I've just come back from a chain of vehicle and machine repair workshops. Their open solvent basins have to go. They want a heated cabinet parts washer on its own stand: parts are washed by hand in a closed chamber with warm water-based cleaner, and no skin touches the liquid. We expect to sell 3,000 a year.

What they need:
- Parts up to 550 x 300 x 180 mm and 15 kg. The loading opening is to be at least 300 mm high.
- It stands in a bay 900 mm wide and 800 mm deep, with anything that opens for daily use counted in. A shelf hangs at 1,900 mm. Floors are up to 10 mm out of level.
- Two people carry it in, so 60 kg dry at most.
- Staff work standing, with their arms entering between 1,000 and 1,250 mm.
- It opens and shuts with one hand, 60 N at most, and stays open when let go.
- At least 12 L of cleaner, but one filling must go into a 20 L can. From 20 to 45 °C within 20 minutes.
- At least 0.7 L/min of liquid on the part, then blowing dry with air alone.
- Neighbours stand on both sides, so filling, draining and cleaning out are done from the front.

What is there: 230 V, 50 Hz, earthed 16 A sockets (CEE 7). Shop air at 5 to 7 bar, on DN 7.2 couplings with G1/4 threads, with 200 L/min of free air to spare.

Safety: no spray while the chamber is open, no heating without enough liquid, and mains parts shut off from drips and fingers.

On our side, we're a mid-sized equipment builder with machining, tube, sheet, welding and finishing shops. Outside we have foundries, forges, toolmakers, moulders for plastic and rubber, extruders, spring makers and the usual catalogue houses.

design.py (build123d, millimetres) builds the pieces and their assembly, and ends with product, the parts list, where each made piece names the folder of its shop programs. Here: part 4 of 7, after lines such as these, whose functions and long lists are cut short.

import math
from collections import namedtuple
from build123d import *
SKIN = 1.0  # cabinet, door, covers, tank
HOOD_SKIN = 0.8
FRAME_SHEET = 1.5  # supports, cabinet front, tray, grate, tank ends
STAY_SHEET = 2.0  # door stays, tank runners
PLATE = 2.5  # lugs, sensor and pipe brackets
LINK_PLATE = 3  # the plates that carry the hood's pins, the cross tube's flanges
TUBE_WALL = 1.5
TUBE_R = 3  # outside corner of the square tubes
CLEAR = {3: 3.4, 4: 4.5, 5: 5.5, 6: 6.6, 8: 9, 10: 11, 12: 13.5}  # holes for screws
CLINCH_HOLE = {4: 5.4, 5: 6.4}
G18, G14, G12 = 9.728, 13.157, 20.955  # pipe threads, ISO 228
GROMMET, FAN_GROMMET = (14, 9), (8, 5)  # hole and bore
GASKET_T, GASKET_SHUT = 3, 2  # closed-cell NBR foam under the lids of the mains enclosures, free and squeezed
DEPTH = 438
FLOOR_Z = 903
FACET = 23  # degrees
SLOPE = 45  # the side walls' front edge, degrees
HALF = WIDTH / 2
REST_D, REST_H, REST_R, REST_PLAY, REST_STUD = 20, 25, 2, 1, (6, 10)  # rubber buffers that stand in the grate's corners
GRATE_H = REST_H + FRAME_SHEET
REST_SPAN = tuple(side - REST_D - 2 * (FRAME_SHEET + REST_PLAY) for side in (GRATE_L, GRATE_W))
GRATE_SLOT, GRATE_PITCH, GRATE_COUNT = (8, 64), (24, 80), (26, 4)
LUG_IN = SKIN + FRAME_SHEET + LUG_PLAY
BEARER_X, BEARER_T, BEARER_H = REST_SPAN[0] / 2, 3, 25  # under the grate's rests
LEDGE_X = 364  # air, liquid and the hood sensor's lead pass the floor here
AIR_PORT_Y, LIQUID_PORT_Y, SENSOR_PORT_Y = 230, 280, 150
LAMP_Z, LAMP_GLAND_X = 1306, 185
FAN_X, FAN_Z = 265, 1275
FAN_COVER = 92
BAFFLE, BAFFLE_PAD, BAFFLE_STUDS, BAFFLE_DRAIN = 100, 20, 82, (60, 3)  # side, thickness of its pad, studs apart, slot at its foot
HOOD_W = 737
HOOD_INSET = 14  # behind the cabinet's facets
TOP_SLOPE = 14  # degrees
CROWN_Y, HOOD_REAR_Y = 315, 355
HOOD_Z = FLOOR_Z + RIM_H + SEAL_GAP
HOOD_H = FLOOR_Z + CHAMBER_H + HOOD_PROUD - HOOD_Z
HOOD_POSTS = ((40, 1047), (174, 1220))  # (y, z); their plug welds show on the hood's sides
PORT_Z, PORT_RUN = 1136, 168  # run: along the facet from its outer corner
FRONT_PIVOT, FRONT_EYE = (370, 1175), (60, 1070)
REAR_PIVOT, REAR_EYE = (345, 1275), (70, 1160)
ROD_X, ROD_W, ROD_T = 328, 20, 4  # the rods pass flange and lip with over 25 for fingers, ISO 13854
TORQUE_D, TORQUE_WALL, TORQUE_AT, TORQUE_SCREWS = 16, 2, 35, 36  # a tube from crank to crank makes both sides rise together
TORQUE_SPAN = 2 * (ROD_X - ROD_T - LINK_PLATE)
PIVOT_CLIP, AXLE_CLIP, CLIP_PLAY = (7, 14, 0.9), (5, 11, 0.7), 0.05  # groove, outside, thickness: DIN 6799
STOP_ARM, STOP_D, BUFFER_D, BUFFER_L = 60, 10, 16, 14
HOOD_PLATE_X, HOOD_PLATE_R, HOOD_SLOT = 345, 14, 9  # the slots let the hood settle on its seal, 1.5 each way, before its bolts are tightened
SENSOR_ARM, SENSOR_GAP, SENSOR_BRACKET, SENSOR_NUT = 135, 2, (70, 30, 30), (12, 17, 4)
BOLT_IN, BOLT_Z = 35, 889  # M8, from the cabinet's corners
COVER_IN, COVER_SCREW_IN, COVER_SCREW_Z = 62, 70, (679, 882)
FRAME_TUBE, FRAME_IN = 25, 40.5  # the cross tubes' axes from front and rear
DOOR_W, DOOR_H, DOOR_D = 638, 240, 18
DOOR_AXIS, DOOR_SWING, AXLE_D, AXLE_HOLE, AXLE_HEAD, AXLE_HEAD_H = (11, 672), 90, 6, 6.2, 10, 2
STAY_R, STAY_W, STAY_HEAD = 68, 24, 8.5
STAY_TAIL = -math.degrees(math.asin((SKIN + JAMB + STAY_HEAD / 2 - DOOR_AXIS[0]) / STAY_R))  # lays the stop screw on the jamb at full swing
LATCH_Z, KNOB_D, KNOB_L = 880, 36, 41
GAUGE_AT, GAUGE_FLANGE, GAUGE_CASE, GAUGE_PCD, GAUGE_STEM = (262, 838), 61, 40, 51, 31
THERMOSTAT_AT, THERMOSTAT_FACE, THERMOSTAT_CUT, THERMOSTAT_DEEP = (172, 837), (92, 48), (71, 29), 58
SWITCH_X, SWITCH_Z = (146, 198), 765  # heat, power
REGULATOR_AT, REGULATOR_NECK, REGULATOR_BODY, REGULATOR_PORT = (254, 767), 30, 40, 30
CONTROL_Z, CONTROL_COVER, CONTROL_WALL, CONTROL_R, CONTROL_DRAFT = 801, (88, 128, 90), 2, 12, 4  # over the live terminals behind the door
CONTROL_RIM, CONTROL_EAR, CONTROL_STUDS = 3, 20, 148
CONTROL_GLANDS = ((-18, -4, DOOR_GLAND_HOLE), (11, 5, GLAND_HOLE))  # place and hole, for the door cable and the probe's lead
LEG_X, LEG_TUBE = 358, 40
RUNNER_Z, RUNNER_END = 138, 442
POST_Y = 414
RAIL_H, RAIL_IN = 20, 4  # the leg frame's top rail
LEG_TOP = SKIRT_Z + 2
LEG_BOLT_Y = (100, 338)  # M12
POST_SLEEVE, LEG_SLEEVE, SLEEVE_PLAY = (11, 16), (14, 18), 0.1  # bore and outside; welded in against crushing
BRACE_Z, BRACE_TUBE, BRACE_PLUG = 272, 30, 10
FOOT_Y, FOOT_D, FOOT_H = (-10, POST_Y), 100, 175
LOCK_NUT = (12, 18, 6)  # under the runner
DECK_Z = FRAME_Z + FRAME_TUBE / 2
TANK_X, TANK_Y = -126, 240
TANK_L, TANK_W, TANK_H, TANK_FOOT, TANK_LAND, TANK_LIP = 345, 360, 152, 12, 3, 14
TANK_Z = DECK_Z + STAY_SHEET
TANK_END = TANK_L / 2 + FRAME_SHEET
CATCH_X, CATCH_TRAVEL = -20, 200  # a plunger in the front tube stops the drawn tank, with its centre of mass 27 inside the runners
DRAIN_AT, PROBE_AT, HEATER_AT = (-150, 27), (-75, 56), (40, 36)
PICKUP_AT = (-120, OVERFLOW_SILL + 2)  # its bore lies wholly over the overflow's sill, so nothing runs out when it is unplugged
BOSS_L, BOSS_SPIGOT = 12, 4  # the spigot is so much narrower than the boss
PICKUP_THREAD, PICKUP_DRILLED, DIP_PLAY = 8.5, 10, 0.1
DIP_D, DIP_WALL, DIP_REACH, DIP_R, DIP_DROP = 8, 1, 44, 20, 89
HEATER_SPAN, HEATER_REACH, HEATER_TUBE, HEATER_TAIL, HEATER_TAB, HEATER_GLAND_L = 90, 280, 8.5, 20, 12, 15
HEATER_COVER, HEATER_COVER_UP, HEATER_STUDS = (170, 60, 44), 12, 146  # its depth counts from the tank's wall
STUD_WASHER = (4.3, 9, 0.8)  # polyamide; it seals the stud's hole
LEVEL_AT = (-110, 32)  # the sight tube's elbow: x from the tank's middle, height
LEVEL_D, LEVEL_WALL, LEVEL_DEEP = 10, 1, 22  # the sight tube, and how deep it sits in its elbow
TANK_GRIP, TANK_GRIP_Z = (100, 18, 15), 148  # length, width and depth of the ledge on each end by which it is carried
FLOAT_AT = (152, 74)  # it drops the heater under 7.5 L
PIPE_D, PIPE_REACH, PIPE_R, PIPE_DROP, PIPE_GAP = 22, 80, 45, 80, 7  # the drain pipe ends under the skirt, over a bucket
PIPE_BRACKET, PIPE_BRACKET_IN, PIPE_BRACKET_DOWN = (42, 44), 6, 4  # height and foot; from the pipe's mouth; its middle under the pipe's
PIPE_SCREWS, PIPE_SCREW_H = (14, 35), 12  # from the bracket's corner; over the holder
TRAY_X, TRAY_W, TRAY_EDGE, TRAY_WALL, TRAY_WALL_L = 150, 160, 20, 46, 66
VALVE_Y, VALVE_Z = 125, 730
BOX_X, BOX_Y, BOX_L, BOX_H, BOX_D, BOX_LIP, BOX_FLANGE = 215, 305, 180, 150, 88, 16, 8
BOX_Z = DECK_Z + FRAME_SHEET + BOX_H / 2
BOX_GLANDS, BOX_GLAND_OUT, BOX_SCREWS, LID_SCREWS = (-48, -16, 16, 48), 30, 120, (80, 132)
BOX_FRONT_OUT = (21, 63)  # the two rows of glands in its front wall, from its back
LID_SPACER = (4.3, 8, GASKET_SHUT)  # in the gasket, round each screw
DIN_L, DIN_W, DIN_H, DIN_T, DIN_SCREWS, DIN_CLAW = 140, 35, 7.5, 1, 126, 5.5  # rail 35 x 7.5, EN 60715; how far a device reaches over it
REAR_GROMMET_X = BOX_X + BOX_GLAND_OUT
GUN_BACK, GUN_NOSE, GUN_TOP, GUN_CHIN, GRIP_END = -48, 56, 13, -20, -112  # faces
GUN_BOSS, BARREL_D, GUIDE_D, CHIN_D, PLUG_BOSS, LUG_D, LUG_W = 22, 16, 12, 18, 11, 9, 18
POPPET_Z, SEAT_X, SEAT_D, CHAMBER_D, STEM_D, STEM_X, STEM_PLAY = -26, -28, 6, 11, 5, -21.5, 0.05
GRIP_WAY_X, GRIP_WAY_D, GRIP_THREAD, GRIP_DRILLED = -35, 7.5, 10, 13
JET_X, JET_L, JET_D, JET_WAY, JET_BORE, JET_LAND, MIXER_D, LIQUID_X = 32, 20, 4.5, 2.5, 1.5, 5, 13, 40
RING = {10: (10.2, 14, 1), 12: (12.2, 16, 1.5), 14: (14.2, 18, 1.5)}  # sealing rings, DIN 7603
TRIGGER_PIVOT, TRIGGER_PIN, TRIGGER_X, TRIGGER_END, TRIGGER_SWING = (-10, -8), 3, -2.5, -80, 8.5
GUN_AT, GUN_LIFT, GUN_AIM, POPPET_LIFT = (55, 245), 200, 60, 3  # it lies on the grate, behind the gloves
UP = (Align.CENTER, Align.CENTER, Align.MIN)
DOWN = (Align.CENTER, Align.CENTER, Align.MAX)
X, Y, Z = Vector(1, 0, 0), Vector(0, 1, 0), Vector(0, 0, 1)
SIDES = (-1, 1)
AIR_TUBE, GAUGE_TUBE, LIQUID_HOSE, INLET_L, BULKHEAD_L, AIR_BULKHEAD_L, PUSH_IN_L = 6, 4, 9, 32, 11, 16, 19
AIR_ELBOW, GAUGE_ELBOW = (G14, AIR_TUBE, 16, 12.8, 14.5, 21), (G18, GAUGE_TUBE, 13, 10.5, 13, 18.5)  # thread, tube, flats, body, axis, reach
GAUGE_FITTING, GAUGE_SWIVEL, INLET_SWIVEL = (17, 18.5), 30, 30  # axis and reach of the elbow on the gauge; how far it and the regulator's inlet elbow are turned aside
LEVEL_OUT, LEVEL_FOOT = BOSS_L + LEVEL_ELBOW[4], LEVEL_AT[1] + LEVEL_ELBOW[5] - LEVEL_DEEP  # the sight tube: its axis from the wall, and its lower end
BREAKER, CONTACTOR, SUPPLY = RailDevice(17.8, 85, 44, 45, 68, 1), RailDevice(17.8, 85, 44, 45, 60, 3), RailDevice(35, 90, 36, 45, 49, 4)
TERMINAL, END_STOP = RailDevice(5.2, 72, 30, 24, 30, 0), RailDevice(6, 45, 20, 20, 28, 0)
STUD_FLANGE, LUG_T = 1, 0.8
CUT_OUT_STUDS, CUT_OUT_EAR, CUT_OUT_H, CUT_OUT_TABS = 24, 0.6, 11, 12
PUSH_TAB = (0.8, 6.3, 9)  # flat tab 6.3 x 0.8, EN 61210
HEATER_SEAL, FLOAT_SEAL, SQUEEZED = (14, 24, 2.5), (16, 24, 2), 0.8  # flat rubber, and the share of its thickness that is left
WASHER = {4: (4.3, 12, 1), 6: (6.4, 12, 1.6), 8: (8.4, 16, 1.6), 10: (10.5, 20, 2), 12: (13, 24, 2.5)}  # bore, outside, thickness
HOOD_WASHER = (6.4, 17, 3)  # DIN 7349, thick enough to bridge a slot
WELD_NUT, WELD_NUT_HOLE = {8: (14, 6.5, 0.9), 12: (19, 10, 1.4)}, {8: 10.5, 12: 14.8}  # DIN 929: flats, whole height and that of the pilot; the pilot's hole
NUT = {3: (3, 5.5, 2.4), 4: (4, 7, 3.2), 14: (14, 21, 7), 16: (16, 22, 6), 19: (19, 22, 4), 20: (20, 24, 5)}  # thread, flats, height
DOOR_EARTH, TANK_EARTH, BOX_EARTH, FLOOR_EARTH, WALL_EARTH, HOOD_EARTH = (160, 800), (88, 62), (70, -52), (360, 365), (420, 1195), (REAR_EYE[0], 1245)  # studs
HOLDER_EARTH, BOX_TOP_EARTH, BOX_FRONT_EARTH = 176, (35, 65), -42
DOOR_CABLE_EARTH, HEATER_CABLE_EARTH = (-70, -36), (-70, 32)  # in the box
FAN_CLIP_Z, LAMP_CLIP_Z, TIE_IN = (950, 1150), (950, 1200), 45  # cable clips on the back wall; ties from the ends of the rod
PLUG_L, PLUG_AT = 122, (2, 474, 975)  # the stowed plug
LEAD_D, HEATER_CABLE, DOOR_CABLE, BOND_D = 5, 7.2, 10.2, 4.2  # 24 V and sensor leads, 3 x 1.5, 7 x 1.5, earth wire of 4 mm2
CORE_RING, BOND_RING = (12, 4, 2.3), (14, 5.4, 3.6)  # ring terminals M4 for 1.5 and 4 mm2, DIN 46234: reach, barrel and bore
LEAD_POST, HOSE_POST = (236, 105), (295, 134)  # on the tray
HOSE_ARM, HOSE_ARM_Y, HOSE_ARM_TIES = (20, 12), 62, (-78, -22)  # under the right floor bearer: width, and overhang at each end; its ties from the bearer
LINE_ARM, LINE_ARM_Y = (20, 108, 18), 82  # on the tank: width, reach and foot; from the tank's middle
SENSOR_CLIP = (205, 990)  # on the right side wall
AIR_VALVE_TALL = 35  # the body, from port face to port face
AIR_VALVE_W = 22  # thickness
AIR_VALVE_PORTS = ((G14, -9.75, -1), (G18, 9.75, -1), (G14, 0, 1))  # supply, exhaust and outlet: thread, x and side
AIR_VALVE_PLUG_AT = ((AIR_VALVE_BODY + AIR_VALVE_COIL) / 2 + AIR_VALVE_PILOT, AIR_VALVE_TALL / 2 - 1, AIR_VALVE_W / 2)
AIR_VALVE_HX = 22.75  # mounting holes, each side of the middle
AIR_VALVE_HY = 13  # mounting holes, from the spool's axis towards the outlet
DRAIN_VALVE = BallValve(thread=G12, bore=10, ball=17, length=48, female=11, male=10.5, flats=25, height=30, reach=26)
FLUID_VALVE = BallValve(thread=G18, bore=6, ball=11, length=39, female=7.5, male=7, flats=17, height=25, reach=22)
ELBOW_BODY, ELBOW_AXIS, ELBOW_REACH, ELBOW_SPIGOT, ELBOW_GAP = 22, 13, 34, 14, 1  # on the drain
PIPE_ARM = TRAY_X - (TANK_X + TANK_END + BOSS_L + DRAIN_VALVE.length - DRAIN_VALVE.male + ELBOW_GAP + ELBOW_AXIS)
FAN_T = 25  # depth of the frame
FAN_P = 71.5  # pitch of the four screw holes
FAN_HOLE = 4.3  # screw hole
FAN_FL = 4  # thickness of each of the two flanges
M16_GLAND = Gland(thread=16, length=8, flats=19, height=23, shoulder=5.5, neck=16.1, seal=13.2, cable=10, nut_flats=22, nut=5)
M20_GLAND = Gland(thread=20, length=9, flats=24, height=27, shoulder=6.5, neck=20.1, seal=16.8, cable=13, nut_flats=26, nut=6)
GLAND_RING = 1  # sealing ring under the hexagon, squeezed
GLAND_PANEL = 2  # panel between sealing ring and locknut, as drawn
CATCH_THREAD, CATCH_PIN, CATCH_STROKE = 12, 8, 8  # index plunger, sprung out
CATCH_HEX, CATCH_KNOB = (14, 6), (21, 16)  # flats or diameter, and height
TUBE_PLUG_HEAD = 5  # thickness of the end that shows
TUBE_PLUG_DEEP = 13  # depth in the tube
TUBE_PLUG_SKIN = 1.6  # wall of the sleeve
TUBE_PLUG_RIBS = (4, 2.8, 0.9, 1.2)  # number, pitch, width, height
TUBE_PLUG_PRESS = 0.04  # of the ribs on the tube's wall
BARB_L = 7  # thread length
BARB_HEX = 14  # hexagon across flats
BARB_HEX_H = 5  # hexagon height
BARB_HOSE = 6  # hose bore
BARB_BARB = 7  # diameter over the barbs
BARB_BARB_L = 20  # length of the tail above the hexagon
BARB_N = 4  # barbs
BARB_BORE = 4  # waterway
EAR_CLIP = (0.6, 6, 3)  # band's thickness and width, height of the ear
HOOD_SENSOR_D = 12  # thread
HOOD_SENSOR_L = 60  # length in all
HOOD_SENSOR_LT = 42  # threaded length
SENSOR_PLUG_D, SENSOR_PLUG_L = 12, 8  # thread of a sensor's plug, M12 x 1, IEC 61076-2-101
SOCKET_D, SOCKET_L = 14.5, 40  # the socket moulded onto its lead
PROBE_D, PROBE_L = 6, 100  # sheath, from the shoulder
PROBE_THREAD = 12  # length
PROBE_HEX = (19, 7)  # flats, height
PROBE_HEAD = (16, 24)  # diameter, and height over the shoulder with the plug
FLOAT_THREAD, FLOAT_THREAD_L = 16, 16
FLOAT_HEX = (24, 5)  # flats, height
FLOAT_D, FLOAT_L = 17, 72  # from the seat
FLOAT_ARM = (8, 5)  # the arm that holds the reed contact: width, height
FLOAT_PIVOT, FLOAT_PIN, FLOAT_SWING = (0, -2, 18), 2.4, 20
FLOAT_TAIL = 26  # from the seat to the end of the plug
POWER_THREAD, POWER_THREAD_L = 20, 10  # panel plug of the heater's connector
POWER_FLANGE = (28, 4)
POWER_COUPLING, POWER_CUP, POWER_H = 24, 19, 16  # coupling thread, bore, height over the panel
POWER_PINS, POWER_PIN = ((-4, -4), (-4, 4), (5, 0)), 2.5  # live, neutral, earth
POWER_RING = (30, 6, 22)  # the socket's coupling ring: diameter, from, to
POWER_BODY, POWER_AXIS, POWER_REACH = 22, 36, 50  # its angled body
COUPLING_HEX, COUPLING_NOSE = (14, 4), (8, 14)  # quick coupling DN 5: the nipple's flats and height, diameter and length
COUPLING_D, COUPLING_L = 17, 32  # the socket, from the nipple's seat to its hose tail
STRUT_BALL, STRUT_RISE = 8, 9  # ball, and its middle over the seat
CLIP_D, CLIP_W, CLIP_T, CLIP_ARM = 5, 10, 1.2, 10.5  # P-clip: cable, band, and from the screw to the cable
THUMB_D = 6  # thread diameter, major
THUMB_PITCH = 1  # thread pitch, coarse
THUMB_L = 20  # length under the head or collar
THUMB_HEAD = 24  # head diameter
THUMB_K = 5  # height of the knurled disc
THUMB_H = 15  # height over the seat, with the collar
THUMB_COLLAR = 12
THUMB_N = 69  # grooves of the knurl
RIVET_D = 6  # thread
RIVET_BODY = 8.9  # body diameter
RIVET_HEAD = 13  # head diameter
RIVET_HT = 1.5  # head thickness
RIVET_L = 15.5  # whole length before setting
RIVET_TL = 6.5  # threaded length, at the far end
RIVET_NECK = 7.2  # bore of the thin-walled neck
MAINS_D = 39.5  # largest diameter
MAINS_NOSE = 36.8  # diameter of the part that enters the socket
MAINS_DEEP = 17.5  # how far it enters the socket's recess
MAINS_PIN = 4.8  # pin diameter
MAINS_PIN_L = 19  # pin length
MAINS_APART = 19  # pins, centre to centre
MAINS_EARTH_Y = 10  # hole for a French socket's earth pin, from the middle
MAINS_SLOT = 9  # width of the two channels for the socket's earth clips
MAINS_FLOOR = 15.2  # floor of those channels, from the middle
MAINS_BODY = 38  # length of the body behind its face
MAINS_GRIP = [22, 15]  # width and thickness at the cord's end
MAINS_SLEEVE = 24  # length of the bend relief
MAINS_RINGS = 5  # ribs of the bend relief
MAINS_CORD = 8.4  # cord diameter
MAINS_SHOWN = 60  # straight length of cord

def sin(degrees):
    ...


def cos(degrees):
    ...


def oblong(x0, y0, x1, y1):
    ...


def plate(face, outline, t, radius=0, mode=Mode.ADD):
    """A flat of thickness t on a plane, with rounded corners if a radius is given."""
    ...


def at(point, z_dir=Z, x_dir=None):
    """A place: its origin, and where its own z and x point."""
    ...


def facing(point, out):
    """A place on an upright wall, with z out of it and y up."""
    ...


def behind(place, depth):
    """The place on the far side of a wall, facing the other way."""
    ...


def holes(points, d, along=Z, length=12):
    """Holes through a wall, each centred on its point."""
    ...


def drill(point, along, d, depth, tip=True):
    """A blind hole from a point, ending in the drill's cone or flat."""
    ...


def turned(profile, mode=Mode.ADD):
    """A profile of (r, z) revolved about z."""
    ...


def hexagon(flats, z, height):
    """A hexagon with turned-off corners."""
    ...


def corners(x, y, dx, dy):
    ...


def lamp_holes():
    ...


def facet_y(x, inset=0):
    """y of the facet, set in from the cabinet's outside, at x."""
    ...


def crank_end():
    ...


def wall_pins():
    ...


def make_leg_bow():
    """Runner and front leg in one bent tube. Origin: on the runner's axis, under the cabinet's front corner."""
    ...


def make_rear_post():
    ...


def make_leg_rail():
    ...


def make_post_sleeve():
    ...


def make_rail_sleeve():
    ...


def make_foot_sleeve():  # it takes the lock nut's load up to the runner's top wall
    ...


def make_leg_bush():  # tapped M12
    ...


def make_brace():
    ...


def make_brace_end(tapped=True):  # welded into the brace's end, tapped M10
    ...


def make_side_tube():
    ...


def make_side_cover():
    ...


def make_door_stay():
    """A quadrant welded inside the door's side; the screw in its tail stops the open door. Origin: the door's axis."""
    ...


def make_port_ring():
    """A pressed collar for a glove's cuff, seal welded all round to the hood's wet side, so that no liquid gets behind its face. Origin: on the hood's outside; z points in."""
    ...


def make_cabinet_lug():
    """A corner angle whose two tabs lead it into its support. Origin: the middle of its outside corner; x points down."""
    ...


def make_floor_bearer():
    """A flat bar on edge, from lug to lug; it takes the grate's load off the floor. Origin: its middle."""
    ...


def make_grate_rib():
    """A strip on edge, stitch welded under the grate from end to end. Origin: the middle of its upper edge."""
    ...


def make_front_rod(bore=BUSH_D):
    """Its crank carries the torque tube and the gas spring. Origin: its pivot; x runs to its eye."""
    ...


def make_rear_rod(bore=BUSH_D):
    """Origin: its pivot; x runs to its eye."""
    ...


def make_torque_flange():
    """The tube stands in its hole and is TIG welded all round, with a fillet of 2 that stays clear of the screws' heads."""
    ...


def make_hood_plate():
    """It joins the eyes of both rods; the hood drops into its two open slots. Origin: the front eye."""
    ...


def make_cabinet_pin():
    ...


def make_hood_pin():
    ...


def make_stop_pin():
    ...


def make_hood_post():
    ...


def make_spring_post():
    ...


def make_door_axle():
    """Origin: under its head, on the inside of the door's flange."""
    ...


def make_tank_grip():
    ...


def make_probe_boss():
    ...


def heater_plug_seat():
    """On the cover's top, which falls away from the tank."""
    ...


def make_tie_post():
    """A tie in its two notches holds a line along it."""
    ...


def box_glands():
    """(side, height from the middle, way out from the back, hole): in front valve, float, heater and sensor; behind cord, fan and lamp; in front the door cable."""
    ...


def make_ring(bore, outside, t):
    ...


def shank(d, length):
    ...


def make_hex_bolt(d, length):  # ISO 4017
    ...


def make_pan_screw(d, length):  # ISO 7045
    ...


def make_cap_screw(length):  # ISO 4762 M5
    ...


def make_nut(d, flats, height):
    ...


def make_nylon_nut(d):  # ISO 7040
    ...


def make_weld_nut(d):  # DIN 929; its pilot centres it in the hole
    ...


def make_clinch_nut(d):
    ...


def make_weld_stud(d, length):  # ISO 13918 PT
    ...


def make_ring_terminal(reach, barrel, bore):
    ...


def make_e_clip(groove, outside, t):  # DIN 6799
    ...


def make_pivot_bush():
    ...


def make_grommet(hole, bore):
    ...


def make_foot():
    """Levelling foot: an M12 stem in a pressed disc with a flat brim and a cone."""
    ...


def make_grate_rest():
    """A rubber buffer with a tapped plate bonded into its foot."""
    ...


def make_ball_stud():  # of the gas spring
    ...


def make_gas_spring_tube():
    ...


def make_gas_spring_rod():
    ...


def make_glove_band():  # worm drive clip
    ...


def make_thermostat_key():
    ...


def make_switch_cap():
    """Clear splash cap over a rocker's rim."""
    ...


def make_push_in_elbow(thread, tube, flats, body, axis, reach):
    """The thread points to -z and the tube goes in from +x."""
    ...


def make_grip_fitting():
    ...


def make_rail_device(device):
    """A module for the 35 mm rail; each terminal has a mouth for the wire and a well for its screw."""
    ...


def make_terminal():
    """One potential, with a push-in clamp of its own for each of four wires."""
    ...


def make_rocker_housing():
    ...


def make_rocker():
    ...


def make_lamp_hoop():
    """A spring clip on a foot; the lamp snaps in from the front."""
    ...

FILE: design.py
def make_gland_body(gland):
    r, neck, bore, top, end = gland.thread / 2, gland.neck / 2, gland.cable / 2 + 0.4, 0.66 * gland.height, GLAND_RING - gland.length
    with BuildPart() as body:
        hexagon(gland.flats, GLAND_RING, gland.shoulder - GLAND_RING)
        with BuildSketch(Plane.XZ):  # entry thread below, neck for the dome nut above
            Polygon((0, end), (r - 0.7, end), (r, end + 0.7), (r, GLAND_RING + 0.5), (neck, GLAND_RING + 0.5), (neck, top), (0, top), align=None)
        revolve(axis=Axis.Z)
        with BuildSketch(Plane.XZ):  # cable bore, and the pocket of the seal
            Polygon((0, end - 1), (bore, end - 1), (bore, gland.shoulder), (gland.seal / 2, gland.shoulder), (gland.seal / 2, top + 1), (0, top + 1), align=None)
        revolve(axis=Axis.Z, mode=Mode.SUBTRACT)
    return body.part


def make_gland_seal(gland, cable):
    """As the dome nut closes it on the cable."""
    r, top = gland.seal / 2 - 0.05, 0.93 * gland.height
    with BuildPart() as seal:
        with BuildSketch(Plane.XZ):
            Polygon((cable / 2, gland.shoulder), (r, gland.shoulder), (r, 0.7 * gland.height), (gland.cable / 2 + 0.6, top), (cable / 2, top), align=None)
        revolve(axis=Axis.Z)
        with BuildSketch():  # the sealing ring under the hexagon
            Circle(gland.flats / 2)
            Circle(gland.thread / 2 + 0.1, mode=Mode.SUBTRACT)
        extrude(amount=GLAND_RING)
    return seal.part


def make_gland_dome_nut(gland):
    low, top, r, neck, mouth = gland.shoulder + 1, gland.height, 0.48 * gland.flats, gland.neck / 2 + 0.05, gland.cable / 2 + 0.7
    with BuildPart() as nut:
        hexagon(gland.flats, low, 0.64 * top - low)
        with BuildSketch(Plane.XZ):  # the rounded dome
            with BuildLine():
                Polyline((0, low), (r, low), (r, 0.7 * top))
                RadiusArc((r, 0.7 * top), (mouth + 0.5, top), -0.42 * gland.flats)
                Polyline((mouth + 0.5, top), (0, top), (0, low))
            make_face()
        revolve(axis=Axis.Z)
        with BuildSketch(Plane.XZ):  # thread, then the cone that squeezes the seal
            Polygon((0, low - 1), (neck, low - 1), (neck, 0.67 * top), (gland.seal / 2, 0.7 * top + 0.1), (mouth, 0.93 * top), (mouth, top + 1), (0, top + 1), align=None)
        revolve(axis=Axis.Z, mode=Mode.SUBTRACT)
    return nut.part


def make_gland_locknut(gland):
    with BuildPart() as nut:
        hexagon(gland.nut_flats, -GLAND_PANEL - gland.nut, gland.nut)
        Cylinder(gland.thread / 2 + 0.05, 4 * gland.height, mode=Mode.SUBTRACT)
    return nut.part


def make_level_gauge():
    """A clear tube, open at the top, which ends level with the tank's rim."""
    return make_ring(LEVEL_D - 2 * LEVEL_WALL, LEVEL_D, TANK_H - LEVEL_FOOT)


def make_catch_body():
    """Origin: its seat; the pin points to -z."""
    with BuildPart() as body:
        shank(CATCH_THREAD, FRAME_TUBE)
        hexagon(CATCH_HEX[0], 0, CATCH_HEX[1])
        holes([(0, 0, 0)], CATCH_PIN + SLEEVE_PLAY, Z, 2 * FRAME_TUBE)
    return body.part


def make_catch_pin():
    """The pin with its knob. Origin as the body's."""
    r, tip, knob = CATCH_PIN / 2, -FRAME_TUBE - CATCH_STROKE, CATCH_KNOB[0] / 2
    seat, top = CATCH_HEX[1], CATCH_HEX[1] + CATCH_KNOB[1]
    with BuildPart() as pin:
        turned([(0, tip), (r - 0.5, tip), (r, tip + 0.5), (r, seat), (r + 2, seat), (r + 2, top - 8), (knob, top - 5), (knob, top - 2), (knob - 2, top), (0, top)])
    return pin.part


def make_tube_plug():
    def layer(inset, z, height, mode=Mode.ADD):
        half = LEG_TUBE / 2 - inset
        plate(Plane.XY.offset(z), oblong(-half, -half, half, half), height, max(TUBE_R - inset, 0.5), mode)

    count, pitch, width, rib = TUBE_PLUG_RIBS
    with BuildPart() as plug:
        layer(0, 0, TUBE_PLUG_HEAD)
        fillet(plug.edges().group_by(Axis.Z)[-1], 2)
        layer(TUBE_WALL + rib, -TUBE_PLUG_DEEP, TUBE_PLUG_DEEP)
        for k in range(1, count + 1):
            layer(TUBE_WALL - TUBE_PLUG_PRESS, -k * pitch, width)
        layer(TUBE_WALL + rib + TUBE_PLUG_SKIN, -TUBE_PLUG_DEEP, TUBE_PLUG_DEEP, Mode.SUBTRACT)
    return plug.part


def hose_tail(start, way=Z):
    pitch = BARB_BARB_L / BARB_N
    with Locations(*[at(way * (start + k * pitch), way) for k in range(BARB_N)]):
        Cone(BARB_BARB / 2, BARB_HOSE / 2 - 0.1, pitch, align=UP)


def make_barb_fitting():
    with BuildPart() as fitting:
        shank(G18, BARB_L)
        hexagon(BARB_HEX, 0, BARB_HEX_H)
        hose_tail(BARB_HEX_H)
        holes([(0, 0, 0)], BARB_BORE, Z, 3 * BARB_BARB_L)
    return fitting.part


def make_pickup_nipple():
    (d, length), foot = COUPLING_NOSE, COUPLING_HEX[1]
    with BuildPart() as nipple:
        shank(G18, BARB_L)
        hexagon(COUPLING_HEX[0], 0, foot)
        Cylinder(d / 2, foot + length, align=UP)
        with Locations((0, 0, foot + length / 2)):
            Torus(d / 2 + 0.4, 1.2, mode=Mode.SUBTRACT)  # for the socket's locking balls
        holes([(0, 0, 0)], BARB_BORE, Z, 2 * COUPLING_L)
    return nipple.part


def make_pickup_coupling():
    """The socket, with its release sleeve and hose tail. Origin as the nipple's."""
    r, mouth, hexagon_z = COUPLING_D / 2, COUPLING_HEX[1] + 1, COUPLING_L - BARB_HEX_H
    with BuildPart() as coupling:
        turned([(0, mouth), (r - 1, mouth), (r, mouth + 1), (r, mouth + COUPLING_NOSE[1]), (r - 2, mouth + COUPLING_NOSE[1]), (r - 2, hexagon_z), (0, hexagon_z)])
        hexagon(BARB_HEX, hexagon_z, BARB_HEX_H)
        hose_tail(COUPLING_L)
        drill((0, 0, COUPLING_HEX[1]), Z, *COUPLING_NOSE, tip=False)
        drill((0, 0, 0), Z, BARB_BORE, COUPLING_L + BARB_BARB_L, tip=False)
    return coupling.part


def make_ear_clip(hose):
    """Crimped onto the hose, over a barb."""
    t, width, ear = EAR_CLIP
    r = hose / 2 - 0.2
    with BuildPart() as clip:
        with BuildSketch():
            Circle(r + t)
            with Locations((r, 0)):
                RectangleRounded(2 * ear, ear + t, t)
                Rectangle(2 * (ear - t), ear - t, mode=Mode.SUBTRACT)
            Circle(r, mode=Mode.SUBTRACT)
        extrude(amount=width / 2, both=True)
    return clip.part


def make_p_clip():
    """Origin: under its screw hole; the cable runs along y, at -x."""
    r = CLIP_D / 2 + CLIP_T
    with BuildPart() as clip:
        with BuildSketch():
            Circle(CLIP_W / 2)
            Rectangle(CLIP_ARM, CLIP_W, align=(Align.MAX, Align.CENTER))
        extrude(amount=2 * CLIP_T)
        with Locations(at((-CLIP_ARM, 0, r), Y)):
            Cylinder(r, CLIP_W)
        holes([(-CLIP_ARM, 0, r)], CLIP_D, Y)
        holes([(0, 0, 0)], CLEAR[4])
    return clip.part


def sensor_plug(tail):
    """A sensor's neck and plug, which end at z = -tail."""
    r, neck = SENSOR_PLUG_D / 2, SENSOR_PLUG_L - tail
    turned([(0, 0), (r - 0.7, 0), (r - 0.7, neck), (r, neck), (r, -tail), (0, -tail)])
    drill((0, 0, -tail), Z, SENSOR_PLUG_D - 2.4, SENSOR_PLUG_L - 2, tip=False)


def make_hood_sensor():
    """Origin: its sensing face."""
    with BuildPart() as barrel:
        Cylinder(HOOD_SENSOR_D / 2, HOOD_SENSOR_LT, align=DOWN)
        sensor_plug(HOOD_SENSOR_L)
    return barrel.part


def make_sensor_socket():
    """Origin: on the end of the sensor's plug."""
    r, mouth, tail = SOCKET_D / 2, 1 - SENSOR_PLUG_L, SOCKET_L - SENSOR_PLUG_L
    with BuildPart() as connector:
        turned([(SENSOR_PLUG_D / 2, mouth), (r, mouth), (r, tail / 2), (r - 3, tail), (CLIP_D / 2, tail), (CLIP_D / 2, 0), (SENSOR_PLUG_D / 2, 0)])
    return connector.part


def make_temperature_probe():
    """Origin: its shoulder; z points into the liquid."""
    (flats, high), (head, tail) = PROBE_HEX, PROBE_HEAD
    with BuildPart() as probe:
        Cylinder(PROBE_D / 2, PROBE_L, align=UP)
        Cylinder(G14 / 2, PROBE_THREAD, align=UP)
        hexagon(flats, -high, high)
        Cylinder(head / 2, tail - SENSOR_PLUG_L - 1, align=DOWN)
        sensor_plug(tail)
    return probe.part


def make_float_switch():
    """Origin: its seat, inside the tank; z points into the liquid and y up."""
    (flats, high), (width, height) = FLOAT_HEX, FLOAT_ARM
    with BuildPart() as switch:
        shank(FLOAT_THREAD, FLOAT_THREAD_L)
        sensor_plug(FLOAT_TAIL)
        hexagon(flats, 0, high)
        Box(width, FLOAT_D, FLOAT_PIVOT[2] + FLOAT_PIN, align=UP)
        with Locations((0, (FLOAT_D - height) / 2, 0)):
            Box(width, height, FLOAT_L, align=UP)
        with Locations(at(FLOAT_PIVOT, X)):
            Cylinder(FLOAT_PIN / 2, FLOAT_D)
    return switch.part


def make_float():
    """Its magnet shuts the reed contact while the liquid holds it up against the arm. Origin as the switch's."""
    (width, height), heel = FLOAT_ARM, FLOAT_PIVOT[2] - 2 * FLOAT_PIN
    with BuildPart() as bob:
        with Locations((0, 0, heel)):
            Cylinder(FLOAT_D / 2, FLOAT_L - heel, align=UP)
        fillet(bob.edges().group_by(Axis.Z)[-1], 2)
        split(bisect_by=Plane.XZ.offset(height - FLOAT_D / 2))
        Box(width + 0.6, FLOAT_D, FLOAT_PIVOT[2] + 3 * FLOAT_PIN, align=UP, mode=Mode.SUBTRACT)
        holes([FLOAT_PIVOT], FLOAT_PIN + 0.2, X, FLOAT_D)
    return bob.part


def make_heater_plug():
    """The panel half of the heater's connector. Origin: on the cover."""
    with BuildPart() as plug:
        shank(POWER_THREAD, POWER_THREAD_L)
        Cylinder(POWER_FLANGE[0] / 2, POWER_FLANGE[1], align=UP)
        Cylinder(POWER_COUPLING / 2, POWER_H, align=UP)
        drill((0, 0, POWER_FLANGE[1]), Z, POWER_CUP, POWER_H, tip=False)
        with Locations(*POWER_PINS):
            Cylinder(POWER_PIN / 2, POWER_H - 2, align=UP)
    return plug.part


def make_heater_socket():
    """The angled half on the cable, which leaves along x through a gland. Origin as the plug's."""
    (d, low, high), r = POWER_RING, POWER_BODY / 2
    with BuildPart() as connector:
        turned([(0, low), (POWER_CUP / 2 - 0.1, low), (POWER_CUP / 2 - 0.1, POWER_H), (POWER_COUPLING / 2, POWER_H), (POWER_COUPLING / 2, low), (d / 2, low), (d / 2, high),
                (r, high), (r, POWER_AXIS + r - 1), (r - 2, POWER_AXIS + r + 1), (0, POWER_AXIS + r + 1)])
        with PolarLocations(d / 2 + 1, 12):
            Cylinder(2, high, align=UP, mode=Mode.SUBTRACT)
        with Locations(at((0, 0, POWER_AXIS), X)):
            Cylinder(r - 2, POWER_REACH, align=UP)
            with Locations((0, 0, POWER_REACH - M16_GLAND.cable - 2)):
                add(make_nut(M16_GLAND.thread, M16_GLAND.flats, M16_GLAND.cable))
            Cylinder(HEATER_CABLE / 2, POWER_REACH, align=UP, mode=Mode.SUBTRACT)
        holes(POWER_PINS, POWER_PIN, Z, 2 * POWER_H)
    return connector.part


def make_thumb_screw():
    with BuildPart() as screw:
        with Locations((0, 0, THUMB_H)):
            Cylinder(THUMB_HEAD / 2, THUMB_K, align=DOWN)
        chamfer(screw.edges(), THUMB_K * 0.12)
        with Locations((0, 0, THUMB_H - THUMB_K / 2)), PolarLocations(THUMB_HEAD / 2, THUMB_N):
            Box(0.6, 0.6, THUMB_K, rotation=(0, 0, 45), mode=Mode.SUBTRACT)  # straight knurl
        with Locations((0, 0, THUMB_H - THUMB_K / 2)):
            Cylinder(THUMB_COLLAR / 2, THUMB_H - THUMB_K / 2, align=DOWN)
        Cylinder(THUMB_D / 2, THUMB_L, align=DOWN)
        chamfer(screw.faces().sort_by(Axis.Z)[0].edges(), THUMB_PITCH * 0.6)
    return screw.part


def make_rivet_nut():
    with BuildPart() as nut:
        Cylinder(RIVET_HEAD / 2, RIVET_HT, align=UP)
        Cylinder(RIVET_BODY / 2, RIVET_L - RIVET_HT, align=DOWN)
        chamfer(nut.faces().sort_by(Axis.Z)[0].edges(), 0.4)
        with Locations((0, 0, (RIVET_HT - RIVET_L) / 2 - 0.3)):
            with PolarLocations(RIVET_BODY / 2, 24):  # straight knurl
                Box(0.3, 0.06 * RIVET_BODY, RIVET_L - RIVET_HT - 0.6, mode=Mode.SUBTRACT)
        Cylinder(RIVET_D / 2, 3 * RIVET_L, mode=Mode.SUBTRACT)
        with Locations((0, 0, RIVET_HT - RIVET_L + RIVET_TL)):  # the neck that folds
            Cylinder(RIVET_NECK / 2, RIVET_L, align=UP, mode=Mode.SUBTRACT)
    return nut.part


def make_mains_plug():
    with BuildPart() as plug:
        with BuildSketch():
            Circle(MAINS_NOSE / 2)
            with Locations((-MAINS_NOSE / 2, 0), (MAINS_NOSE / 2, 0)):
                Rectangle(5, 5.4, mode=Mode.SUBTRACT)  # grooves for the socket's guide ribs
            with Locations((0, MAINS_FLOOR + 10), (0, -MAINS_FLOOR - 10)):
                Rectangle(MAINS_SLOT, 20, mode=Mode.SUBTRACT)  # channels for its earth clips
        extrude(amount=MAINS_DEEP)
        with Locations((0, MAINS_EARTH_Y, 8)):
            Cylinder(2.6, 16, mode=Mode.SUBTRACT)  # takes a French socket's earth pin
        with Locations((0, 0, MAINS_DEEP + 2)):
            Cylinder(MAINS_D / 2, 4)
        with BuildSketch(Plane.XY.offset(MAINS_DEEP + 4)):
            Circle(MAINS_D / 2)
        with BuildSketch(Plane.XY.offset(MAINS_BODY)):
            RectangleRounded(*MAINS_GRIP, 6)
        loft()
        with Locations((0, 0, MAINS_BODY + MAINS_SLEEVE / 2)):
            Cylinder(MAINS_CORD / 2 + 1, MAINS_SLEEVE)
        for k in range(MAINS_RINGS):
            with Locations((0, 0, MAINS_BODY + (k + 0.5) * MAINS_SLEEVE / MAINS_RINGS)):
                Cylinder(MAINS_CORD / 2 + 3 - 0.3 * k, 0.6 * MAINS_SLEEVE / MAINS_RINGS)
        with Locations((0, 0, MAINS_BODY + MAINS_SLEEVE)):
            Cylinder(MAINS_CORD / 2, MAINS_SHOWN, align=UP)
    return plug.part


def make_mains_contacts():
    with BuildPart() as contacts:
        with Locations((-MAINS_APART / 2, 0, -MAINS_PIN_L / 2), (MAINS_APART / 2, 0, -MAINS_PIN_L / 2)):
            Cylinder(MAINS_PIN / 2, MAINS_PIN_L)
        fillet(contacts.edges().group_by(Axis.Z)[0], MAINS_PIN * 0.35)
        for side in SIDES:  # earth strips, in the channels
            with Locations((0, side * (MAINS_FLOOR + 0.4), MAINS_DEEP / 2 + 0.5)):
                Box(5, 0.8, MAINS_DEEP - 1)
    return contacts.part


if __name__ == "__main__":
    # ------------------------------------------------------------ places
    feet = [Pos(s * LEG_X, y, 0) for s in SIDES for y in FOOT_Y]
    brace_bolts = [facing((s * (LEG_X + LEG_TUBE / 2), POST_Y, BRACE_Z), s * X) for s in SIDES]
    leg_bolts = [at((s * LEG_X, y, LEG_TOP), -Z) for s in SIDES for y in LEG_BOLT_Y]
    cover_screws = [facing((s * HALF, y, z), s * X) for s in SIDES for y in (COVER_SCREW_IN, DEPTH - COVER_SCREW_IN) for z in COVER_SCREW_Z]
    cover_screws += [facing((s * (HALF - COVER_SCREW_IN), DEPTH, z), Y) for s in SIDES for z in COVER_SCREW_Z]
    lug_bolts = [facing((s * (HALF - SKIN), y, BOLT_Z), s * X) for s in SIDES for y in (BOLT_IN, DEPTH - BOLT_IN)]
    lug_bolts += [facing((s * (HALF - BOLT_IN), y, BOLT_Z), out) for y, out in ((DEPTH - SKIN, Y), (SKIN, -Y)) for s in SIDES]
    lugs = [at((s * (HALF - LUG_IN), DEPTH / 2 + k * (DEPTH / 2 - LUG_IN), BOLT_Z), -s * X if s == k else -k * Y, -Z) for s in SIDES for k in SIDES]

    axles = [facing((s * (DOOR_W / 2 - SKIN), *DOOR_AXIS), s * X) for s in SIDES]
    door_stops = [Pos(0, STAY_R * cos(STAY_TAIL), STAY_R * sin(STAY_TAIL)) * axle for axle in axles]
    latch, gauge, thermostat = (facing((x, SKIN, z), -Y) for x, z in ((0, LATCH_Z), GAUGE_AT, THERMOSTAT_AT))
    switches = [at((x, SKIN, SWITCH_Z), -Y, Z) for x in SWITCH_X]
    control = facing((THERMOSTAT_AT[0], 2 * SKIN, CONTROL_Z), Y)
    control_studs = [control * Pos(0, s * CONTROL_STUDS / 2) for s in SIDES]
    regulator = at((REGULATOR_AT[0], SKIN, REGULATOR_AT[1]), -Y, -Z)
    regulator_ports = [regulator * at(out * REGULATOR_BODY / 2 - Z * REGULATOR_PORT, out, tube)
                       for out, tube in ((X, -Z.rotate(Axis.X, INLET_SWIVEL)), (-X, -Z), (Y, -X))]  # inlet, outlet, gauge
    gauge_fitting = behind(gauge, GAUGE_STEM) * Rot(0, 0, 90 - GAUGE_SWIVEL)

    cabinet = Pos(0, 0, FLOOR_Z)
    sump = Pos(0, DEPTH / 2, FLOOR_Z + SKIN)
    rests = [sump * Pos(*p) for p in corners(0, 0, *REST_SPAN)]
    ribs = [sump * facing((0, (k - GRATE_COUNT[1] / 2) * GRATE_PITCH[1], REST_H), -Y) for k in range(1, GRATE_COUNT[1])]
    lamp = facing((0, DEPTH - SKIN, LAMP_Z), -Y)
    lamp_screws = [lamp * Pos(x, 0) for x in lamp_holes()]
    fan = facing((FAN_X, DEPTH + FAN_T, FAN_Z), -Y)
    fan_screws = [behind(fan * Pos(*p), SKIN) for p in corners(0, 0, FAN_P, FAN_P)]
    fan_grommet = fan * at((0, SKIN - FAN_COVER / 2, FAN_T / 2 - SKIN), -Y)
    vent = facing((FAN_X, DEPTH - SKIN, FAN_Z), -Y)
    baffle_studs = [vent * Pos(s * BAFFLE_STUDS / 2, 0) for s in SIDES]
    air_port, liquid_port, sensor_port = (Pos(LEDGE_X, y, FLOOR_Z + SKIN) for y in (AIR_PORT_Y, LIQUID_PORT_Y, SENSOR_PORT_Y))
    air_union, liquid_union = (place * Pos(0, 0, RING[14][2]) for place in (air_port, liquid_port))
    wall_clips = [facing((x - CLIP_ARM, DEPTH, z), Y) for x, heights in ((FAN_X, FAN_CLIP_Z), (LAMP_GLAND_X, LAMP_CLIP_Z)) for z in heights]
    wall_clips += [at((HALF - SKIN, SENSOR_CLIP[0], SENSOR_CLIP[1] + CLIP_ARM), -X, Z)]
    up_slope = Vector(0, cos(SLOPE), sin(SLOPE))

    crown = Location((0, CROWN_Y, HOOD_Z + HOOD_H), (TOP_SLOPE, 0, 0))
    port_x = HOOD_W / 2 - PORT_RUN * cos(FACET)
    ports = [at((s * port_x, facet_y(port_x, HOOD_INSET), PORT_Z), (-s * sin(FACET), cos(FACET), 0), (cos(FACET), s * sin(FACET), 0)) for s in SIDES]
    front_pivot, rear_pivot, hood_stop, strut_foot, front_eye, rear_eye, crank = (Vector(0, *p) for p in (*wall_pins(), FRONT_EYE, REAR_EYE, crank_end()))
    pivots = [facing(p + s * X * ROD_X, s * X) for p in (front_pivot, rear_pivot, front_eye, rear_eye) for s in SIDES]
    hood_bolts = [facing((s * (HOOD_PLATE_X - LINK_PLATE), *p), -s * X) for p in HOOD_POSTS for s in SIDES]
    along_rod, along_crank, along_strut = (way.normalized() for way in (front_eye - front_pivot, crank - front_pivot, crank - strut_foot))
    strut_heads = [at(crank + s * X * ROD_X, s * X, -along_strut) for s in SIDES]
    strut_feet = [at(strut_foot + s * X * (ROD_X + 2 * STRUT_RISE), -s * X, along_strut) for s in SIDES]
    head_balls, foot_balls = ([(place * Pos(0, 0, STRUT_RISE)).position for place in places] for places in (strut_heads, strut_feet))
    torque_ends = [at(front_pivot + along_crank * TORQUE_AT + s * X * TORQUE_SPAN / 2, s * X, along_crank) for s in SIDES]
    torque_screws = [behind(place * Pos(k * TORQUE_SCREWS / 2, 0), 0) for k in SIDES for place in torque_ends]
    to_rod = along_rod.cross(X)
    sensor = at(front_pivot + X * (ROD_X - ROD_T / 2) + along_rod * SENSOR_ARM - to_rod * (ROD_W / 2 + SENSOR_GAP), to_rod, X.cross(to_rod))
    along_rear = (rear_eye - rear_pivot).normalized()
    rod_ties = [p + X * (ROD_X - ROD_T - BOND_D / 2) for p in (rear_pivot + along_rear * TIE_IN, (rear_pivot + rear_eye) / 2, rear_eye - along_rear * TIE_IN)]

    tank = Pos(TANK_X, TANK_Y, TANK_Z)
    service = tank * facing((TANK_END, 0, 0), X)
    drain, probe, pickup, element, float_port = (service * Pos(*p) for p in (DRAIN_AT, PROBE_AT, PICKUP_AT, HEATER_AT, FLOAT_AT))
    drain_valve = drain * at((0, 0, BOSS_L + DRAIN_VALVE.length / 2 - DRAIN_VALVE.male), Y, Z)
    drain_elbow = drain_valve * at((DRAIN_VALVE.length / 2 + ELBOW_GAP, 0, 0), X, Y)

    pipe_mouth = drain_elbow * at((ELBOW_BODY / 2 + PIPE_GAP, 0, ELBOW_AXIS), X)
    pipe_bracket = at(pipe_mouth.position + Vector(PIPE_ARM, PIPE_BRACKET_IN, -PIPE_BRACKET_DOWN), Y, -Z)
    pipe_screws = [facing((TRAY_X - PLATE, pipe_bracket.position.Y + y, DECK_Z + PIPE_SCREW_H), -X) for y in PIPE_SCREWS]
    dip_tube = Pos(pickup.position + X * (BOSS_L - PICKUP_DRILLED))
    strainer = dip_tube * Pos(-DIP_REACH, 0, -DIP_DROP)
    heater_glands = [element * Pos(s * HEATER_SPAN / 2, 0) for s in SIDES]
    cut_out_studs = [element * Pos(s * CUT_OUT_STUDS / 2, 0) for s in SIDES]
    cover_studs = [element * Pos(s * HEATER_STUDS / 2, HEATER_COVER_UP) for s in SIDES]
    heater_gasket = element * Pos(0, HEATER_COVER_UP)
    heater_cover = heater_gasket * Pos(0, 0, GASKET_SHUT)
    heater_plug = heater_cover * heater_plug_seat()
    heater = behind(element, FRAME_SHEET + SQUEEZED * HEATER_SEAL[2])
    heater_tabs = [behind(heater, HEATER_TAIL + HEATER_TAB) * Pos(s * HEATER_SPAN / 2, 0) for s in SIDES]
    cut_out_tabs = [element * Pos(s * CUT_OUT_TABS / 2, 0, CUT_OUT_H + PUSH_TAB[2]) for s in SIDES]
    float_switch = behind(float_port, FRAME_SHEET + SQUEEZED * FLOAT_SEAL[2]) * Rot(0, 0, 180)
    level = tank * facing((LEVEL_AT[0], -TANK_W / 2, LEVEL_AT[1]), -Y)
    probe_seat = behind(probe, -BOSS_L - RING[14][2])
    sockets = [behind(sensor, HOOD_SENSOR_L), behind(probe_seat, PROBE_HEAD[1]), behind(float_switch, FLOAT_TAIL)]
    line_arm = tank * at((TANK_END, LINE_ARM_Y, TANK_GRIP_Z), -Z, Y)
    tank_nut = Pos(TANK_X, FRAME_IN, DECK_Z)
    catch = at((CATCH_X, FRAME_IN, DECK_Z - FRAME_TUBE), -Z)

    valve = facing((TRAY_X + TRAY_W, VALVE_Y, VALVE_Z), X)
    valve_screws = [valve * Pos(s * AIR_VALVE_HX, AIR_VALVE_HY) for s in SIDES]
    supply_port, exhaust_port = (valve * at((x, -AIR_VALVE_TALL / 2, AIR_VALVE_W / 2), -Y) for _, x, _ in AIR_VALVE_PORTS[:2])
    outlet_port = valve * at((0, AIR_VALVE_TALL / 2, AIR_VALVE_W / 2), Y, -Z)
    valve_plug = valve * Pos(*AIR_VALVE_PLUG_AT)
    box = facing((BOX_X, BOX_Y, BOX_Z), X)
    box_screws = [box * at((s * BOX_SCREWS / 2, -BOX_H / 2 - FRAME_SHEET, BOX_D / 2), -Y) for s in SIDES]
    lid_screws = [box * Pos(*p, BOX_D + GASKET_SHUT + SKIN) for p in corners(0, 0, *LID_SCREWS)]
    rail_screws = [box * Pos(s * DIN_SCREWS / 2, 0, SKIN + DIN_T) for s in SIDES]
    rail_devices = (END_STOP, *[TERMINAL] * 3, END_STOP, CONTACTOR, SUPPLY, BREAKER, TERMINAL, END_STOP, *[TERMINAL] * 2, END_STOP)
    widths = [device.width for device in rail_devices]
    rail_x = [sum(widths[:k]) + (w - sum(widths)) / 2 for k, w in enumerate(widths)]
    rail = box * Pos(0, 0, SKIN + DIN_H - DIN_CLAW)
    on_rail = {device: [rail * Pos(x, 0) for x, other in zip(rail_x, rail_devices) if other is device] for device in rail_devices}
    *glands, box_door_gland = (box * at((s * BOX_L / 2, y, out), s * X) for s, y, out, _ in box_glands())
    cover_door_gland, probe_gland = (control * Pos(x, y, CONTROL_COVER[2]) for x, y, _ in CONTROL_GLANDS)
    glands += [sensor_port, facing((LAMP_GLAND_X, DEPTH, LAMP_Z), Y), probe_gland, box_door_gland, cover_door_gland]
    VALVE_WAY, FLOAT_WAY, HEATER_WAY, SENSOR_WAY, CORD_WAY, FAN_WAY, LAMP_WAY, FLOOR_WAY, BACK_WAY, PROBE_WAY, DOOR_WAY, CONTROL_WAY = range(len(glands))
    lead_ways = [k for k in range(DOOR_WAY) if k not in (HEATER_WAY, CORD_WAY)]
    gland_nuts = [place * Pos(0, 0, GLAND_PANEL - (CONTROL_WALL if k in (PROBE_WAY, CONTROL_WAY) else SKIN)) for k, place in enumerate(glands)]
    tray_z = DECK_Z + FRAME_SHEET
    tie_posts = [at((*p, tray_z), Z, -X) for p in (LEAD_POST, HOSE_POST)]
    hose_arm = Pos(BEARER_X, HOSE_ARM_Y, FLOOR_Z - BEARER_H - STAY_SHEET)
    grommets = [facing((REAR_GROMMET_X, DEPTH - SKIN, BOX_Z + z), Y) for z in BOX_GLANDS[1:]]
    earths = [box * at((*BOX_EARTH, SKIN), Z, -X), at((*FLOOR_EARTH, FLOOR_Z), -Z, -Y), at((HALF - SKIN, *WALL_EARTH), -X, Z), at((HOOD_W / 2 - HOOD_SKIN, *HOOD_EARTH), -X, -Z),
              at((DOOR_EARTH[0], 2 * SKIN, DOOR_EARTH[1]), Y), service * at((*TANK_EARTH, 0), Z, -X), at((BOX_X + BOX_FRONT_OUT[0], HOLDER_EARTH, tray_z), Z, Y),
              box * at((BOX_TOP_EARTH[0], BOX_H / 2, BOX_TOP_EARTH[1]), Y, -X), box * at((-BOX_L / 2, BOX_FRONT_EARTH, BOX_FRONT_OUT[0]), -X, -Y),
              box * at((*DOOR_CABLE_EARTH, SKIN), Z, -Y), box * at((*HEATER_CABLE_EARTH, SKIN), Z, Y)]  # one ring a stud; its wire leaves along x
    PE_CORD, PE_FLOOR, PE_WALL, PE_HOOD, PE_DOOR, PE_TANK, PE_HOLDER, PE_BOX_TOP, PE_BOX_FRONT, PE_DOOR_CABLE, PE_HEATER_CABLE = range(len(earths))
    bonds = [PE_FLOOR, PE_WALL, PE_HOOD, PE_HOLDER, PE_BOX_TOP, PE_BOX_FRONT]
    earth_cores = [k for k in range(len(earths)) if k not in bonds]

    gun = at((*GUN_AT, FLOOR_Z + SKIN + GRATE_H + GUN_BOSS / 2), X, Y)
    poppet = gun * at((SEAT_X, 0, POPPET_Z), X)
    trigger_pivot = gun * at((TRIGGER_PIVOT[0], 0, TRIGGER_PIVOT[1]), Y)
    grip_port = gun * at((GRIP_WAY_X, 0, GRIP_END), -Z)
    fluid_valve = gun * at((LIQUID_X, 0, GUN_CHIN + FLUID_VALVE.male - FLUID_VALVE.length / 2), Y, -Z)
    barb_seats = [pickup * Pos(0, 0, BOSS_L), fluid_valve * at((FLUID_VALVE.length / 2, 0, 0), X, Y)]
    coupling, barb = (place * Pos(0, 0, RING[10][2]) for place in barb_seats)
    tails = [coupling * Pos(0, 0, COUPLING_L), behind(liquid_union, BULKHEAD_L), liquid_union * Pos(0, 0, BARB_HEX_H), barb * Pos(0, 0, BARB_HEX_H)]  # from the tank to the gun
    plug = Pos(*PLUG_AT)

    # ------------------------------------------------------------ pieces with several copies
    leg_bow, rear_post, leg_rail, brace_end, foot, runner_plug = make_leg_bow(), make_rear_post(), make_leg_rail(), make_brace_end(), make_foot(), make_tube_plug()
    side_tube, side_cover, door_stay, door_axle = make_side_tube(), make_side_cover(), make_door_stay(), make_door_axle()
    cabinet_lug, floor_bearer, port_ring, glove_band = make_cabinet_lug(), make_floor_bearer(), make_port_ring(), make_glove_band()
    post_sleeve, rail_sleeve, foot_sleeve, leg_bush, lock_nut = make_post_sleeve(), make_rail_sleeve(), make_foot_sleeve(), make_leg_bush(), make_nut(*LOCK_NUT)
    lamp_hoop, sensor_nut, fan_spacer, earth_washer = make_lamp_hoop(), make_nut(*SENSOR_NUT), make_ring(FAN_HOLE, 7, FAN_T - 2 * FAN_FL), make_ring(5.6, 10, STUD_FLANGE)
    front_rod, rear_rod, torque_flange, hood_plate, hood_post = make_front_rod(), make_rear_rod(), make_torque_flange(), make_hood_plate(), make_hood_post()
    spring_post, ball_stud, gas_spring_tube, gas_spring_rod = make_spring_post(), make_ball_stud(), make_gas_spring_tube(), make_gas_spring_rod()
    grate_rib, grate_rest, rest_stud, hood_washer = make_grate_rib(), make_grate_rest(), make_weld_stud(*REST_STUD), make_ring(*HOOD_WASHER)
    cabinet_pin, hood_pin, stop_pin, pivot_bush, buffer = make_cabinet_pin(), make_hood_pin(), make_stop_pin(), make_pivot_bush(), make_ring(STOP_D - 0.3, BUFFER_D, BUFFER_L)
    pivot_clip, axle_clip, stop_screw, torque_screw = make_e_clip(*PIVOT_CLIP), make_e_clip(*AXLE_CLIP), make_cap_screw(10), make_cap_screw(16)
    switch_housing, rocker, switch_cap, thermostat_key = make_rocker_housing(), make_rocker(), make_switch_cap(), make_thermostat_key()
    gland_body, gland_dome, gland_nut = make_gland_body(M16_GLAND), make_gland_dome_nut(M16_GLAND), make_gland_locknut(M16_GLAND)
    door_gland_body, door_gland_dome, door_gland_nut = make_gland_body(M20_GLAND), make_gland_dome_nut(M20_GLAND), make_gland_locknut(M20_GLAND)
    gland_seal, door_gland_seal, straight_fitting = make_gland_seal(M16_GLAND, LEAD_D), make_gland_seal(M20_GLAND, DOOR_CABLE), make_grip_fitting()
    air_elbow, sensor_socket, grommet, heater_seal = make_push_in_elbow(*AIR_ELBOW), make_sensor_socket(), make_grommet(*GROMMET), make_ring(*HEATER_SEAL)
    terminal, end_stop = make_terminal(), make_rail_device(END_STOP)
    core_ring, bond_ring = make_ring_terminal(*CORE_RING), make_ring_terminal(*BOND_RING)
    short_stud, baffle_stud, cover_stud, cut_out_stud = make_weld_stud(4, 10), make_weld_stud(4, 25), make_weld_stud(4, 50), make_weld_stud(3, 6)
    hose_end = make_ring(BARB_HOSE, LIQUID_HOSE, BARB_BARB_L)
    ear_clip, p_clip, tie_post, tank_grip, tapped_boss = make_ear_clip(LIQUID_HOSE), make_p_clip(), make_tie_post(), make_tank_grip(), make_probe_boss()
    lid_spacer, stud_washer = make_ring(*LID_SPACER), make_ring(*STUD_WASHER)
    washer = {d: make_ring(*sizes) for d, sizes in WASHER.items()}
    ring = {d: make_ring(*sizes) for d, sizes in RING.items()}
    nut = {d: make_nut(*sizes) for d, sizes in NUT.items()}
    weld_nut = {d: make_weld_nut(d) for d in WELD_NUT}
    nylon_nut = {d: make_nylon_nut(d) for d in (5, 6)}
    clinch_nut = {d: make_clinch_nut(d) for d in CLINCH_HOLE}
    bolt = {size: make_hex_bolt(*size) for size in ((6, 16), (8, 16), (10, 55), (12, 50))}
    screw = {size: make_pan_screw(*size) for size in ((3, 8), (4, 6), (4, 8), (4, 30), (5, 8))}

    assembly = Compound(children=[
        *[Pos(s * LEG_X, 0, RUNNER_Z) * leg_bow for s in SIDES],  # Leg bow
        *[Pos(s * LEG_X, POST_Y, RUNNER_Z + LEG_TUBE / 2) * rear_post for s in SIDES],  # Rear post
        *[Pos(s * LEG_X, DEPTH / 2, LEG_TOP + RAIL_H / 2) * leg_rail for s in SIDES],  # Leg rail
        *[place * Pos(0, 0, RUNNER_Z + LEG_TUBE / 2) * weld_nut[12] for place in feet],  # Foot nut
        *[place * foot for place in feet],  # Foot
        *[behind(place, LEG_TUBE / 2 - RUNNER_Z) * lock_nut for place in feet],  # Lock nut
        *[place * Pos(0, 0, RUNNER_Z - LEG_TUBE / 2) * foot_sleeve for place in feet],  # Foot sleeve
        Pos(0, POST_Y, BRACE_Z) * make_brace(),  # Brace-1
        *[behind(place, LEG_TUBE) * brace_end for place in brace_bolts],  # Brace end
        *[place * washer[10] for place in brace_bolts],  # Brace washer
        *[place * Pos(0, 0, WASHER[10][2]) * bolt[10, 55] for place in brace_bolts],  # Brace bolt
